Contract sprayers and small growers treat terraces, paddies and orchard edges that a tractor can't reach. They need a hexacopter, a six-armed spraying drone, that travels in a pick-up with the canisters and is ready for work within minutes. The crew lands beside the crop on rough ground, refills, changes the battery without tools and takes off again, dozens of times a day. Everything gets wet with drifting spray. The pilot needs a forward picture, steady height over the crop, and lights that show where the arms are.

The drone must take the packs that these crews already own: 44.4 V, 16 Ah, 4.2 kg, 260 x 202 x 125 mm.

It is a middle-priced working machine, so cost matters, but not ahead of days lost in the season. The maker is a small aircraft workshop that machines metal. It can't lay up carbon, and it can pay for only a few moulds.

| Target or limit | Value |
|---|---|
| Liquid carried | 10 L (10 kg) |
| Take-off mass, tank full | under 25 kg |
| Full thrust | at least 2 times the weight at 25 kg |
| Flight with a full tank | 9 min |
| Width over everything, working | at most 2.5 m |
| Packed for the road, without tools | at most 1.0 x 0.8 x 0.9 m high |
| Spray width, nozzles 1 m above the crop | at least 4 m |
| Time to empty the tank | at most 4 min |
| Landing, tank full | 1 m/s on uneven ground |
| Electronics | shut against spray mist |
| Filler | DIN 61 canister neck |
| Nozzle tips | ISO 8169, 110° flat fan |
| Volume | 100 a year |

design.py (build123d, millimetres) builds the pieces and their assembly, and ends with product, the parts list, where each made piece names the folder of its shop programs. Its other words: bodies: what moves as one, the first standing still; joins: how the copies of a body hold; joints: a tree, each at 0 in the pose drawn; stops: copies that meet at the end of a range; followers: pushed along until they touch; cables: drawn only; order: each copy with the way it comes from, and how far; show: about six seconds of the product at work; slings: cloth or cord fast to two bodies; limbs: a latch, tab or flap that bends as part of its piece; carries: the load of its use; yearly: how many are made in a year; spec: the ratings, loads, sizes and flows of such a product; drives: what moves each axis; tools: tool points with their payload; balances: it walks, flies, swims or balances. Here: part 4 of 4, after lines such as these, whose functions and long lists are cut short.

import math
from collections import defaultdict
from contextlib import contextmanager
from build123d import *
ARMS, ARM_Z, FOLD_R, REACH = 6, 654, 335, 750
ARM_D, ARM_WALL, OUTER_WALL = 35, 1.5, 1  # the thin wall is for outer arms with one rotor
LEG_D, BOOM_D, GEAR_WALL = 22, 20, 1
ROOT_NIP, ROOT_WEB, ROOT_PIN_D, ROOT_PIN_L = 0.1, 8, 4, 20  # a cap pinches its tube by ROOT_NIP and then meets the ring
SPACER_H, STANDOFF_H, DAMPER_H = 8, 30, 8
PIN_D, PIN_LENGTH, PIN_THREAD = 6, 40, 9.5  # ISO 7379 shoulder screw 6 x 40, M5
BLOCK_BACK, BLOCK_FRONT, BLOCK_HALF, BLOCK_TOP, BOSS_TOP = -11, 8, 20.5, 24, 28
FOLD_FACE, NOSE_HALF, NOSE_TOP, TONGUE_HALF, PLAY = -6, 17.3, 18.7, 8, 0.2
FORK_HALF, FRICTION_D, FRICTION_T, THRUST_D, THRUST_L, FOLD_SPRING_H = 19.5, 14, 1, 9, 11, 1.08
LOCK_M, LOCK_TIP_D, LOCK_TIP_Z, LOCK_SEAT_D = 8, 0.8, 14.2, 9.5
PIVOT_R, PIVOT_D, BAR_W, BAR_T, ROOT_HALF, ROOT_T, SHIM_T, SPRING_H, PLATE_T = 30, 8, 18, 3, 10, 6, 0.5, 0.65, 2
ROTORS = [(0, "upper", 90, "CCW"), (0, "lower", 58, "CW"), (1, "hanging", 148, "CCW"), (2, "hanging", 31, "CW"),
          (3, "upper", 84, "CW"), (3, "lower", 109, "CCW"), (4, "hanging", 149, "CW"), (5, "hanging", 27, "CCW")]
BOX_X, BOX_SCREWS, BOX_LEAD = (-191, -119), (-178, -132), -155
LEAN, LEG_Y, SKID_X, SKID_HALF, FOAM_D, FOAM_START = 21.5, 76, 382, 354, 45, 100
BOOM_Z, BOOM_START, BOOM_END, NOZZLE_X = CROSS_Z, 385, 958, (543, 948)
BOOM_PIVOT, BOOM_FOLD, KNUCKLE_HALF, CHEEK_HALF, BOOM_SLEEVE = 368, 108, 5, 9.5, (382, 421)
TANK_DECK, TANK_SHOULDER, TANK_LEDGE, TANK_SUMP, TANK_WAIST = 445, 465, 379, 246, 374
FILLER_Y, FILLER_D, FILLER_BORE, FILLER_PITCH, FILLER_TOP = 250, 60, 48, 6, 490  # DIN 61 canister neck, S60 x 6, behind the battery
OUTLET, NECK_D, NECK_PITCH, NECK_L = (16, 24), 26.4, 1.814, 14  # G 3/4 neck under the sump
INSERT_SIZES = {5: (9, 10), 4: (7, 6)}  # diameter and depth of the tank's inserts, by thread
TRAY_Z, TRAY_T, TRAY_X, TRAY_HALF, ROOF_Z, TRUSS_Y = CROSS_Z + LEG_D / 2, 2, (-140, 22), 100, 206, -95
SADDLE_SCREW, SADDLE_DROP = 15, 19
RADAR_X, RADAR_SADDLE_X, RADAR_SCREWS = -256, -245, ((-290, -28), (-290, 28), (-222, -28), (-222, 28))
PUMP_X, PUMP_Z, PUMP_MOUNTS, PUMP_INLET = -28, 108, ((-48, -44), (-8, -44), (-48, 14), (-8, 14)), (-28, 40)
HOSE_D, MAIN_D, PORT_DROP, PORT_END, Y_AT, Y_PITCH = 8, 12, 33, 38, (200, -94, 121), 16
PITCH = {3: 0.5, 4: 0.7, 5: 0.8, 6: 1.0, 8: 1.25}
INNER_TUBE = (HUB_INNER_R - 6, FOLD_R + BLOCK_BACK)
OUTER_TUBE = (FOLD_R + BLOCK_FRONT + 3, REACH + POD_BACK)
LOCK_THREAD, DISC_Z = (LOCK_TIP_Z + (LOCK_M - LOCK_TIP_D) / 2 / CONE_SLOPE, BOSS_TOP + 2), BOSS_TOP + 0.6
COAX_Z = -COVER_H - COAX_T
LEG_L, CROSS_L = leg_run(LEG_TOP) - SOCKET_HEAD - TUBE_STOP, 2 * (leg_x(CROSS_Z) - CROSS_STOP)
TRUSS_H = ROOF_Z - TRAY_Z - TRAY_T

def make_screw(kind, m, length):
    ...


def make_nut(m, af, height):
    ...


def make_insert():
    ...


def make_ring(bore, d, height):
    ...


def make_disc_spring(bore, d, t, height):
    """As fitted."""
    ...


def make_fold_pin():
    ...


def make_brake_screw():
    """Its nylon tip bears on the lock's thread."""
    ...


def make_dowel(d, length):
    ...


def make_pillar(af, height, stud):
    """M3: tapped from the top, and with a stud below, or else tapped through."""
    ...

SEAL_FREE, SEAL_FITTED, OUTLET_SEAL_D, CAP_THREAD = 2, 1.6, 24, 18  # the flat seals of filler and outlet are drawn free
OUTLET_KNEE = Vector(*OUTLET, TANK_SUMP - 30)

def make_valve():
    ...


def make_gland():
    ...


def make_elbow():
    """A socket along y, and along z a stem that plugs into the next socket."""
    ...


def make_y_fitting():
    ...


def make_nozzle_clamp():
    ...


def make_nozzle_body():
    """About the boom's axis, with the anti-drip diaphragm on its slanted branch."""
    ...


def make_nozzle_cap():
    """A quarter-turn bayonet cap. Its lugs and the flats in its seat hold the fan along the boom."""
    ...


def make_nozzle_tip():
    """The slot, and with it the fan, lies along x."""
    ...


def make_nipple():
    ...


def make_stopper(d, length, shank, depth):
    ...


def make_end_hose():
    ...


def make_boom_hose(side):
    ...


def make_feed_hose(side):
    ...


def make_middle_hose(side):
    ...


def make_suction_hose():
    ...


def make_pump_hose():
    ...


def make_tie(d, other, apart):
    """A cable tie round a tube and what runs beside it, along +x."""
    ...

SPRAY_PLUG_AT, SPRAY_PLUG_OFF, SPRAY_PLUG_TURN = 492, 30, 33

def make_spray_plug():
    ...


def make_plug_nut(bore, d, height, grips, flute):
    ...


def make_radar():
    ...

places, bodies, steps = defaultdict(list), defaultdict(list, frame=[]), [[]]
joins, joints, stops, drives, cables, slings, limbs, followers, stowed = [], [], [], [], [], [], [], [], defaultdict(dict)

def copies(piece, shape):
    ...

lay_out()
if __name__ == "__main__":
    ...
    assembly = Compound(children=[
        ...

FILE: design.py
        *copies("Roof post", make_pillar(5, TRUSS_H, 0)),  # Roof post
        *copies("Radar", make_radar()),  # Radar
        *copies("Valve", make_valve()),  # Valve
        *copies("Valve gland", make_gland()),  # Valve gland
        *copies("Elbow", make_elbow()),  # Elbow
        *copies("Y fitting", make_y_fitting()),  # Y fitting
        *copies("Nozzle clamp", make_nozzle_clamp()),  # Nozzle clamp
        *copies("Nozzle body", make_nozzle_body()),  # Nozzle body
        *copies("Nozzle cap", make_nozzle_cap()),  # Nozzle cap
        *copies("Nozzle tip", make_nozzle_tip()),  # Nozzle tip
        *copies("Hose nipple", make_nipple()),  # Hose nipple
        *copies("Port plug", make_stopper(13, 8, 10, 6)),  # Port plug
        *copies("Boom plug", make_stopper(BOOM_D + 1, 7, BOOM_D - 2 * GEAR_WALL + 0.1, 10)),  # Boom plug
        *copies("Suction hose", make_suction_hose()),  # Suction hose
        *copies("Pump hose", make_pump_hose()),  # Pump hose
        *copies("End hose", make_end_hose()),  # End hose
        *copies("Right feed hose", make_feed_hose(1)),  # Right feed hose
        *copies("Right middle hose", make_middle_hose(1)),  # Right middle hose
        *copies("Right boom hose", make_boom_hose(1)),  # Right boom hose
        *copies("Left feed hose", make_feed_hose(-1)),  # Left feed hose
        *copies("Left middle hose", make_middle_hose(-1)),  # Left middle hose
        *copies("Left boom hose", make_boom_hose(-1)),  # Left boom hose
        *copies("Spray plug", make_spray_plug()),  # Spray plug
        *copies("Plug collar", make_plug_nut(31, 37, 17, 24, 1.5)),  # Plug collar
        *copies("Plug nut", make_plug_nut(18, 29, 18, 6, 7.8)),  # Plug nut
        *copies("Plug tie", make_tie(LEG_D, 31, SPRAY_PLUG_OFF)),  # Plug tie
        *copies("Harness tie", make_tie(LEG_D, 10, 16)),  # Harness tie
        *copies("Cross tie", make_tie(LEG_D, 12, 36)),  # Cross tie
        *copies("Boom tie", make_tie(BOOM_D, 12, 36)),  # Boom tie
        *copies("Insert M3", make_insert()),  # Insert M3
        *copies("Lock nut M4", make_nut(4, 7, 5)),  # Lock nut M4
        *copies("Lock nut M5", make_nut(5, 8, 6.2)),  # Lock nut M5
        *copies("Washer M6", make_ring(6.4, 12, 1.6)),  # Washer M6
        *copies("Disc spring", make_disc_spring(8.2, 16, 0.4, SPRING_H)),  # Disc spring
        *copies("Fold spring", make_disc_spring(6.2, 12.5, 1, FOLD_SPRING_H)),  # Fold spring
        *copies("Friction washer", make_ring(PIN_D + 0.2, FRICTION_D, FRICTION_T)),  # Friction washer
        *copies("Fold pin", make_fold_pin()),  # Fold pin
        *copies("Brake screw", make_brake_screw()),  # Brake screw
        *copies("Root pin", make_dowel(ROOT_PIN_D, ROOT_PIN_L)),  # Root pin
        *copies("Blade shim", make_ring(PIVOT_D + 0.1, 14, SHIM_T)),  # Blade shim
        *copies("Button screw M3x14", make_screw("Button", 3, 14)),  # Button screw M3x14
        *copies("Button screw M3x4", make_screw("Button", 3, 4)),  # Button screw M3x4
        *copies("Button screw M3x5", make_screw("Button", 3, 5)),  # Button screw M3x5
        *copies("Button screw M3x6", make_screw("Button", 3, 6)),  # Button screw M3x6
        *copies("Button screw M3x8", make_screw("Button", 3, 8)),  # Button screw M3x8
        *copies("Button screw M4x20", make_screw("Button", 4, 20)),  # Button screw M4x20
        *copies("Button screw M4x30", make_screw("Button", 4, 30)),  # Button screw M4x30
        *copies("Button screw M4x8", make_screw("Button", 4, 8)),  # Button screw M4x8
        *copies("Button screw M5x10", make_screw("Button", 5, 10)),  # Button screw M5x10
        *copies("Button screw M5x12", make_screw("Button", 5, 12)),  # Button screw M5x12
        *copies("Button screw M5x14", make_screw("Button", 5, 14)),  # Button screw M5x14
        *copies("Button screw M5x8", make_screw("Button", 5, 8)),  # Button screw M5x8
        *copies("Button screw M6x8", make_screw("Button", 6, 8)),  # Button screw M6x8
        *copies("Cap screw M3x10", make_screw("Cap", 3, 10)),  # Cap screw M3x10
        *copies("Cap screw M3x12", make_screw("Cap", 3, 12)),  # Cap screw M3x12
        *copies("Cap screw M3x30", make_screw("Cap", 3, 30)),  # Cap screw M3x30
        *copies("Cap screw M4x12", make_screw("Cap", 4, 12)),  # Cap screw M4x12
        *copies("Cap screw M4x25", make_screw("Cap", 4, 25)),  # Cap screw M4x25
        *copies("Sunk screw M4x25", make_screw("Sunk", 4, 25)),  # Sunk screw M4x25
        *copies("Tapping screw 2.2x9.5", make_screw("Tapping", 2.2, 9.5)),  # Tapping screw 2.2x9.5
        *copies("Tapping screw 2.9x9.5", make_screw("Tapping", 2.9, 9.5)),  # Tapping screw 2.9x9.5
    ])

ALUMINIUM, LAMINATE, STEEL = "aluminium 6061-T6", "phenolic laminate", "stainless steel"
BLACK, BLUE = (f"{colour} anodised aluminium" for colour in ("#18171a", "#1f74c4"))
PLATE, NYLON, BLACK_PAINT = "#232225 plastic", "#1f1f22 plastic", "#18171a paint"
BATTERY = "12S lithium polymer smart battery pack 44.4 V 16 Ah 20 C, with protection board, thermistor and CAN data lead"
BOX = "finned brushless motor controller (ESC) 12S 80 A, with sockets for 4 mm bullet plugs"
PLUG = "anti-spark battery connector pair 300 A, with four signal pins"
MOTOR = "frameless brushless outrunner motor 8108: stator of 36 slots, rotor ring of 42 magnets, 100 rpm/V, 44.4 V 1400 W"
PUMP = "diaphragm pump with brushless motor and built-in driver (ESC, PWM input), 44.4 V 60 W, 5 L/min, 3.5 bar"
VALVE = "solenoid spray valve with driver and flow meter, 12 V 5 W"
NOZZLE = "anti-drip nozzle holder, 0.5 bar, with stainless M5 stud, bayonet cap and 110-015 flat-fan tip"
HARNESS = "sealed in-line connector, 12 poles, IP68"


def made(folder, material, finish, **more):
    return {"folder": folder, "material": material, "finish": finish, **more}


def unit(name, finish, material, grams, **more):
    return {"bought": name, "finish": finish, "material": material, "grams": grams, **more}


def pipe(d, grams):
    return unit(f"polyurethane hose {d} mm, cut to length", "#e3d8d2 plastic", "TPU", grams, flexible=True, tube=d)


def carbon(d, wall, length):
    grams = round(math.pi * (d - wall) * wall * length * 1.55e-3)
    return unit(f"roll-wrapped twill carbon-fibre tube {d} x {wall}, supplied cut and drilled", "#2a292c plastic", "carbon fibre", grams)


def thread(m, start, end, male=False, pitch=None):
    return {"male": male, "d": m, "pitch": pitch or PITCH[m], "from": list(start), "to": list(end)}


def show():
    stow = {name: angle for arm in stowed.values() for name, angle in arm.items()}
    spin = {f"rotor {n + 1}": stow.get(f"rotor {n + 1}", 0) + (1800 if r[3] == "CCW" else -1800) for n, r in enumerate(ROTORS)}
    blades = {name: angle for name, angle in stow.items() if name not in spin}
    booms, arms = dict.fromkeys(("right boom", "left boom"), BOOM_FOLD), {f"fold {k + 1}": 90 for k in range(ARMS)}
    moves = [blades, booms, arms, *(dict.fromkeys(move, 0) for move in (arms, booms, blades))]
    return [{"move": {**spin, "pump": 3600}, "seconds": 3, "steady": True}, *({"move": move, "seconds": 0.8} for move in moves)]


TIE = unit("nylon cable tie 4 mm", NYLON, "PA6", 0.6, flexible=True)

product = {
    "name": "Six-arm, eight-rotor 10 litre spraying drone",
    "yearly": 100,
    "pieces": {
        "Hub ring": made("hub_ring", ALUMINIUM, BLUE),
        "Root cap": made("root_cap", ALUMINIUM, BLUE),
        "Hub floor": made("hub_floor", ALUMINIUM, BLACK),
        "Tube seal": made("tube_seal", "foam", "#1c1c22 rubber"),
        "Side seal": made("side_seal", "foam", "#1c1c22 rubber"),
        "Deck": made("deck", LAMINATE, PLATE),
        "Power board": made("power_board", "FR4", "green plastic"),
        "Dome": made("dome", "PC", "#0847c0 plastic"),
        "Dome gasket": made("dome_gasket", "foam", "#1c1c22 rubber"),
        "Lamp shell": made("lamp_shell", "PA12", NYLON),
        "Lamp face": made("lamp_face", "PA12", NYLON),
        "Lamp bracket": made("lamp_bracket", ALUMINIUM, BLUE),
        "Inner tube": carbon(ARM_D, ARM_WALL, INNER_TUBE[1] - INNER_TUBE[0]),
        "Outer tube": carbon(ARM_D, OUTER_WALL, OUTER_TUBE[1] - OUTER_TUBE[0]),
        "Side tube": carbon(ARM_D, ARM_WALL, OUTER_TUBE[1] - OUTER_TUBE[0]),
        "Fold inner": made("fold_inner", ALUMINIUM, BLACK, threads=[thread(LOCK_M, (0, 0, BOSS_TOP), (0, 0, NOSE_TOP + 0.6))]),
        "Fold outer": made("fold_outer", ALUMINIUM, BLACK),
        "Fold bush": made("fold_bush", "phosphor bronze", "bronze"),
        "Thrust sleeve": made("thrust_sleeve", ALUMINIUM, BLACK),
        "Lock screw": made("lock_screw", "stainless steel 303", "stainless steel", threads=[thread(LOCK_M, *((0, 0, z) for z in LOCK_THREAD), True)]),
        "Lock disc": made("lock_disc", ALUMINIUM, BLACK),
        "Lock lever": made("lock_lever", "aluminium 7075-T6", BLACK),
        "Pod cover": made("pod_cover", ALUMINIUM, BLACK),
        "Pod seat": made("pod_seat", ALUMINIUM, BLACK),
        "Light hood": made("light_hood", "PA12", NYLON),
        "Light lens": made("light_lens", "acrylic", "#e6b877 plastic"),
        "Light board": made("light_board", "FR4", "white plastic"),
        "Motor carrier": made("motor_carrier", ALUMINIUM, BLACK),
        "Bearing spacer": made("bearing_spacer", ALUMINIUM, "aluminium"),
        "Motor shaft": made("motor_shaft", "stainless steel 303", "stainless steel"),
        "Motor bell": made("motor_bell", ALUMINIUM, BLACK),
        "Hub bar": made("hub_bar", ALUMINIUM, BLACK),
        "Blade plate": made("blade_plate", ALUMINIUM, BLACK),
        "Blade CCW": made("blade_ccw", "PA6-CF30", "#2c2a2b plastic"),
        "Blade CW": made("blade_cw", "PA6-CF30", "#2c2a2b plastic"),
        "Coax bracket": made("coax_bracket", ALUMINIUM, BLACK),
        "Coax strap": made("coax_strap", ALUMINIUM, BLACK),
        "Motor foot": made("motor_foot", ALUMINIUM, BLACK),
        "Leg": carbon(LEG_D, GEAR_WALL, LEG_L),
        "Skid": carbon(LEG_D, GEAR_WALL, 2 * SKID_HALF),
        "Cross tube": carbon(LEG_D, GEAR_WALL, CROSS_L),
        "Boom": carbon(BOOM_D, GEAR_WALL, BOOM_END - BOOM_START),
        "Skid sleeve": made("skid_sleeve", "foam", "#1d1b1c rubber"),
        "Leg socket": made("leg_socket", ALUMINIUM, BLACK),
        "Skid tee": made("skid_tee", "PA12", NYLON),
        "Cross tee": made("cross_tee", "PA12", NYLON),
        "Boom mount": made("boom_mount", "PA12", NYLON),
        "Left boom mount": made("left_boom_mount", "PA12", NYLON),
        "Boom socket": made("boom_socket", "PA12", NYLON),
        "Tank bracket": made("tank_bracket", ALUMINIUM, BLACK),
        "Mirrored tank bracket": made("mirrored_tank_bracket", ALUMINIUM, BLACK),
        "Strap bar": made("strap_bar", ALUMINIUM, BLACK),
        "Boom clip": made("boom_clip", "PA12", NYLON),
        "Plug holder": made("plug_holder", "PA12", NYLON),
        "Tank": made("tank", "HDPE", "#f4f1ef plastic", threads=[thread(FILLER_D, (0, FILLER_Y, FILLER_TOP), (0, FILLER_Y, FILLER_TOP - CAP_THREAD), True, FILLER_PITCH),
                                                                 thread(NECK_D, (*OUTLET, TANK_SUMP - NECK_L), (*OUTLET, TANK_SUMP - 2), True, NECK_PITCH)]),
        "Battery stop": made("battery_stop", "PA12", NYLON),
        "Saddle": made("saddle", ALUMINIUM, BLACK),
        "Tray": made("tray", LAMINATE, PLATE),
        "Tray roof": made("tray_roof", LAMINATE, PLATE),
        "Truss": made("truss", LAMINATE, PLATE),
        "Radar plate": made("radar_plate", LAMINATE, PLATE),
        "Stator": unit(MOTOR, "copper", "steel and copper", 115),
        "Magnet ring": unit(MOTOR, BLACK_PAINT, "steel", 62),
        "Bearing outer ring": {"bought": "BEARING 6900"},
        "Bearing inner ring": {"bought": "BEARING 6900"},
        "Motor controller": unit("potted brushless motor controller (ESC) 12S 60 A, with XT60, MR60 and signal sockets and a 12 V outlet", NYLON, "epoxy", 41),
        "Controller case": unit(BOX, BLACK, "aluminium", 45, threads=[thread(3, (x, 0, COAX_Z), (x, 0, COAX_Z - 6)) for x in BOX_SCREWS]),
        "Controller fins": unit(BOX, "aluminium", "aluminium", 50),
        "Flight controller": unit("flight controller with IMU and barometer, 5 V 3 W", "#3a3d42 plastic", "ABS", 48),
        "Receiver": unit("2.4 GHz radio receiver and picture link 5 V 1 W", NYLON, "ABS", 14),
        "Power unit": unit("power unit, step-down converter 60 V to 5 V 3 A", "#a02020 paint", "aluminium", 24),
        "Branch fuse": unit("surface-mount fuse 40 A, 75 V DC", "white plastic", "ceramic", 0.3),
        "Satellite receiver": unit("GNSS receiver with compass on its mast, 5 V 1 W", NYLON, "ABS", 36),
        "Board spacer": unit("aluminium hex spacer M3 x 8", "aluminium", "aluminium", 0.5, threads=[thread(3, (0, 0, 0), (0, 0, SPACER_H))]),
        "Standoff": unit("aluminium hex standoff M3 x 30, male and female", "aluminium", "aluminium", 2, threads=[thread(3, (0, 0, 0), (0, 0, -6), True), thread(3, (0, 0, STANDOFF_H), (0, 0, STANDOFF_H - 7))]),
        "Damper": unit("rubber bobbin mount 8 x 8, M3 male and female", "black rubber", "steel and rubber", 1.5, threads=[thread(3, (0, 0, 0), (0, 0, -6), True), thread(3, (0, 0, DAMPER_H), (0, 0, 3))]),
        "Dome spacer": unit("aluminium spacer 3.2 x 6 x 2", "aluminium", "aluminium", 0.1),
        "Battery grommet": unit("EPDM multi-cable sealing grommet for a 22 mm hole, pierced for 2 x 8 and 3 mm", "black rubber", "rubber", 3),
        "Harness grommet": unit("EPDM multi-cable sealing grommet for a 22 mm hole, pierced for 3 x 4.4 and 3 mm", "black rubber", "rubber", 3),
        "Lamp grommet": unit("EPDM multi-cable sealing grommet for a 22 mm hole, pierced for 3 x 2.5 and 2 mm", "black rubber", "rubber", 3),
        "Vent patch": unit("self-adhesive enclosure vent 29 x 20, water- and oil-repellent woven mesh, 260 rayl", "#1c1c22 plastic", "polyester", 0.1),
        "Phase grommet": unit("cable grommet 13 x 10", "black rubber", "rubber", 0.6),
        "Tube grommet": unit("cable grommet 13 x 10 for thin walls", "black rubber", "rubber", 0.4),
        "Spot lamp": unit("LED spot lamp 12 V 2.5 W", "#f6f3ea plastic", "PC", 10),
        "Camera": unit("FPV camera 12 V 2 W", "#111113 plastic", "ABS", 16),
        "Battery case": unit(BATTERY, "#b4b3b7 paint", "lithium polymer cells in aluminium", 4050),
        "Battery end": unit(BATTERY, NYLON, "PC", 150),
        "Battery socket": unit(PLUG, NYLON, "PA6", 28),
        "Battery plug": unit(PLUG, "#2a2620 plastic", "PA6", 28),
        "Battery strap": unit("hook-and-loop webbing strap 30 wide", "#1b1b1d rubber", "fabric", 22, flexible=True),
        **{f"Tank insert M{m}": unit(f"knurled blind brass insert M{m} for heat-setting", "nickel", "brass", grams, threads=[thread(m, (0, 0, 0), (0, 0, 1.2 - INSERT_SIZES[m][1]))])
           for m, grams in ((5, 4), (4, 1.4))},
        "Filler cap": unit("DIN 61 screw cap with breather valve", NYLON, "PP", 20, threads=[thread(FILLER_D, (0, 0, 0), (0, 0, -CAP_THREAD), pitch=FILLER_PITCH)]),
        "Filler seal": unit("flat EPDM seal for a DIN 61 cap", "black rubber", "rubber", 2),
        "Outlet seal": unit("flat EPDM seal for a G 3/4 union", "black rubber", "rubber", 0.7),
        "Tank outlet": unit("push-in elbow for 12 mm hose, with G 3/4 union nut and strainer", "#1d4fd0 plastic", "PP", 14,
                            threads=[thread(NECK_D, *((0, 0, TANK_SUMP - OUTLET_KNEE.Z - down) for down in (3, NECK_L)), pitch=NECK_PITCH)]),
        "Pump": unit(PUMP, NYLON, "PA6-GF30", 318, threads=[thread(3, (x - PUMP_X, y, TRAY_Z - 4 - PUMP_Z), (x - PUMP_X, y, TRAY_Z - 9 - PUMP_Z)) for x, y in PUMP_MOUNTS]),
        "Pump rotor": unit(PUMP, "steel", "steel", 70),
        "Pump mount": unit("rubber anti-vibration grommet for a 7 mm hole", "#c8203a rubber", "rubber", 1),
        "Mount sleeve": unit("flanged steel spacer sleeve M3 for that grommet", "blackened steel", "steel", 0.9),
        "Roof post": unit("aluminium standoff M3 x 50", "#b81e34 paint", "aluminium", 2, threads=[thread(3, (0, 0, z), (0, 0, z + 10)) for z in (0, TRUSS_H - 10)]),
        "Radar": unit("24 GHz terrain radar 12 V 2 W", "#8e9096 plastic", "ABS", 80, threads=[thread(3, (*at, 0), (*at, -6)) for at in RADAR_SCREWS]),
        "Valve": unit(VALVE, NYLON, "PA6-GF30", 110),
        "Valve gland": unit(VALVE, "chrome", "brass", 10),
        "Elbow": unit("push-in stem elbow, 12 mm", NYLON, "PBT", 13),
        "Y fitting": unit("push-in Y for 8 mm hose", NYLON, "PBT", 10),
        "Nozzle clamp": unit("nozzle clip for a 20 mm boom", NYLON, "PA6", 8, threads=[thread(5, (0, 0, -SADDLE_DROP), (0, 0, -12)), thread(3, (0, -17.5, -0.5), (0, -17.5, -6))]),
        "Nozzle body": unit(NOZZLE, NYLON, "PP", 24, threads=[thread(5, (0, 0, -SADDLE_DROP), (0, 0, -12.5), True), *(thread(10, (s * 20, 0, -PORT_DROP), (s * 13, 0, -PORT_DROP), pitch=1) for s in (-1, 1))]),
        "Nozzle cap": unit(NOZZLE, "#14a38e plastic", "PP", 5),
        "Nozzle tip": unit(NOZZLE, "#10b183 plastic", "acetal", 2),
        "Hose nipple": unit(NOZZLE, "nickel", "brass", 6, threads=[thread(10, (20, 0, 0), (14, 0, 0), True, 1)]),
        "Port plug": unit(NOZZLE, NYLON, "PP", 1, threads=[thread(10, (0, 0, 0), (0, 0, -6), True, 1)]),
        "Boom plug": unit("ribbed tube end plug 20 mm", NYLON, "LDPE", 2),
        "Suction hose": pipe(MAIN_D, 7),
        "Pump hose": pipe(MAIN_D, 11),
        "End hose": pipe(HOSE_D, 11),
        "Right feed hose": pipe(HOSE_D, 5),
        "Right middle hose": pipe(HOSE_D, 5),
        "Right boom hose": pipe(HOSE_D, 10),
        "Left feed hose": pipe(HOSE_D, 5),
        "Left middle hose": pipe(HOSE_D, 5),
        "Left boom hose": pipe(HOSE_D, 10),
        "Spray plug": unit(HARNESS, NYLON, "PA6", 48),
        "Plug collar": unit(HARNESS, "#4d8be6 plastic", "PA6", 5),
        "Plug nut": unit(HARNESS, "#5a94e0 plastic", "PA6", 4),
        "Plug tie": TIE,
        "Harness tie": TIE,
        "Cross tie": TIE,
        "Boom tie": TIE,
        "Insert M3": {"bought": "INSERT M3x4"},
        "Lock nut M4": {"bought": "ISO10511 M4", "finish": STEEL},
        "Lock nut M5": {"bought": "ISO7040 M5", "finish": STEEL},
        "Washer M6": {"bought": "ISO7089 M6", "finish": STEEL},
        "Disc spring": unit("disc spring DIN 2093 C, 16 x 8.2 x 0.4, 0.9 high when free", STEEL, "stainless spring steel", 0.5),
        "Fold spring": unit("disc spring 12.5 x 6.2 x 1, 1.2 high when free", STEEL, "stainless spring steel", 0.7),
        "Friction washer": unit("fibre friction washer 6.2 x 14 x 1", "#3a2a24 plastic", "phenolic laminate", 0.2),
        "Fold pin": unit("shoulder screw ISO 7379, 6 x 40, M5", STEEL, "stainless steel", 12.5, threads=[thread(5, (0, 0, -PIN_LENGTH), (0, 0, -PIN_LENGTH - PIN_THREAD), True)]),
        "Brake screw": unit("set screw M4 x 6 with nylon tip", STEEL, "stainless steel", 0.5, threads=[thread(4, (0, 0, 0), (0, 0, -5.5), True)]),
        "Root pin": {"bought": "ISO2338 4x20", "finish": STEEL},
        "Blade shim": unit("shim washer DIN 988, 8 x 14 x 0.5", STEEL, "stainless steel", 0.4),
        "Button screw M3x14": {"bought": "ISO7380 M3x14", "finish": STEEL},
        "Button screw M3x4": {"bought": "ISO7380 M3x4", "finish": STEEL},
        "Button screw M3x5": {"bought": "ISO7380 M3x5", "finish": STEEL},
        "Button screw M3x6": {"bought": "ISO7380 M3x6", "finish": STEEL},
        "Button screw M3x8": {"bought": "ISO7380 M3x8", "finish": STEEL},
        "Button screw M4x20": {"bought": "ISO7380 M4x20", "finish": STEEL},
        "Button screw M4x30": {"bought": "ISO7380 M4x30", "finish": STEEL},
        "Button screw M4x8": {"bought": "ISO7380 M4x8", "finish": STEEL},
        "Button screw M5x10": {"bought": "ISO7380 M5x10", "finish": STEEL},
        "Button screw M5x12": {"bought": "ISO7380 M5x12", "finish": STEEL},
        "Button screw M5x14": {"bought": "ISO7380 M5x14", "finish": STEEL},
        "Button screw M5x8": {"bought": "ISO7380 M5x8", "finish": STEEL},
        "Button screw M6x8": {"bought": "ISO7380 M6x8", "finish": STEEL},
        "Cap screw M3x10": {"bought": "ISO4762 M3x10", "finish": STEEL},
        "Cap screw M3x12": {"bought": "ISO4762 M3x12", "finish": STEEL},
        "Cap screw M3x30": {"bought": "ISO4762 M3x30", "finish": STEEL},
        "Cap screw M4x12": {"bought": "ISO4762 M4x12", "finish": STEEL},
        "Cap screw M4x25": {"bought": "ISO4762 M4x25", "finish": STEEL},
        "Sunk screw M4x25": {"bought": "ISO10642 M4x25", "finish": STEEL},
        "Tapping screw 2.2x9.5": {"bought": "TAPPING 2.2x9.5", "finish": STEEL},
        "Tapping screw 2.9x9.5": {"bought": "TAPPING 2.9x9.5", "finish": STEEL},
    },
    "bodies": bodies,
    "joins": joins,
    "joints": joints,
    "stops": stops,
    "slings": slings,
    "limbs": limbs,
    "followers": followers,
    "drives": drives,
    # 44.4 V, 70 A hovering, 242 A for seconds: battery (320 A), 16 mm2 silicone pair, 300 A anti-spark plug (pulling it cuts all drives), coated distribution board.
    #   Rotors 1 to 8: a 40 A fuse, an XT60 socket and a 12 AWG pair to each controller, which limits to 30 A; three phase leads to the stator;
    #   a signal lead from the flight controller, which also stops them on the radio's disarm command or on loss of the link.
    #   Pump: 4 A fuse, XT30 socket and spray harness to the driver in its motor's end, 1.4 A. Position lights: 12 V, 20 mA from the outlet of each pod's controller.
    # 12 V, three fused converters of 0.5 A on the board: spot lamps (lamp leads); valve (spray harness); camera and radar (lamp lead, spray harness).
    # 5 V, 3 A from the power unit, behind a 2 A fuse: flight controller, and through it the radio and satellite receivers.
    # Battery state: charge, current, cell voltages and temperature by CAN, through the plug's signal pins to the flight controller; the bus voltage also from
    #   a divider on the board, in a lead of its own. The flight controller warns at 30 % and lands at 15 %; under load the pack only warns, and never cuts off.
    # Signals: pump speed, valve, flow meter (dose and empty tank) and radar in one lead from the flight controller to the spray plug, and on in those units' own cables;
    "cables": cables,
    "order": steps[0],
    "show": show(),
    "balances": True,
    "tools": [{"on": "Tank-1", "at": [0, 0, TANK_WAIST], "payload_kg": 10}],
    "carries": [{"on": ["Tank-1"], "newtons": 150}],  # liquid and battery
    "spec": {"grams": 14900, "volts": 44.4, "watts": 3100, "run_hours": 0.15,
             "loads": [{"on": f"Hub bar-{n + 1}", "newtons": 60 if r[1] == "lower" else 80, "way": [0, 0, 1]} for n, r in enumerate(ROTORS)],
             "flows": [{"of": "water", "bar": 3.5, "in": [*OUTLET, TANK_SUMP - NECK_L - 5], "out": [x, -LEG_Y, BOOM_Z - 110], "bore": 4} for x in (-NOZZLE_X[1], NOZZLE_X[1])]},
}
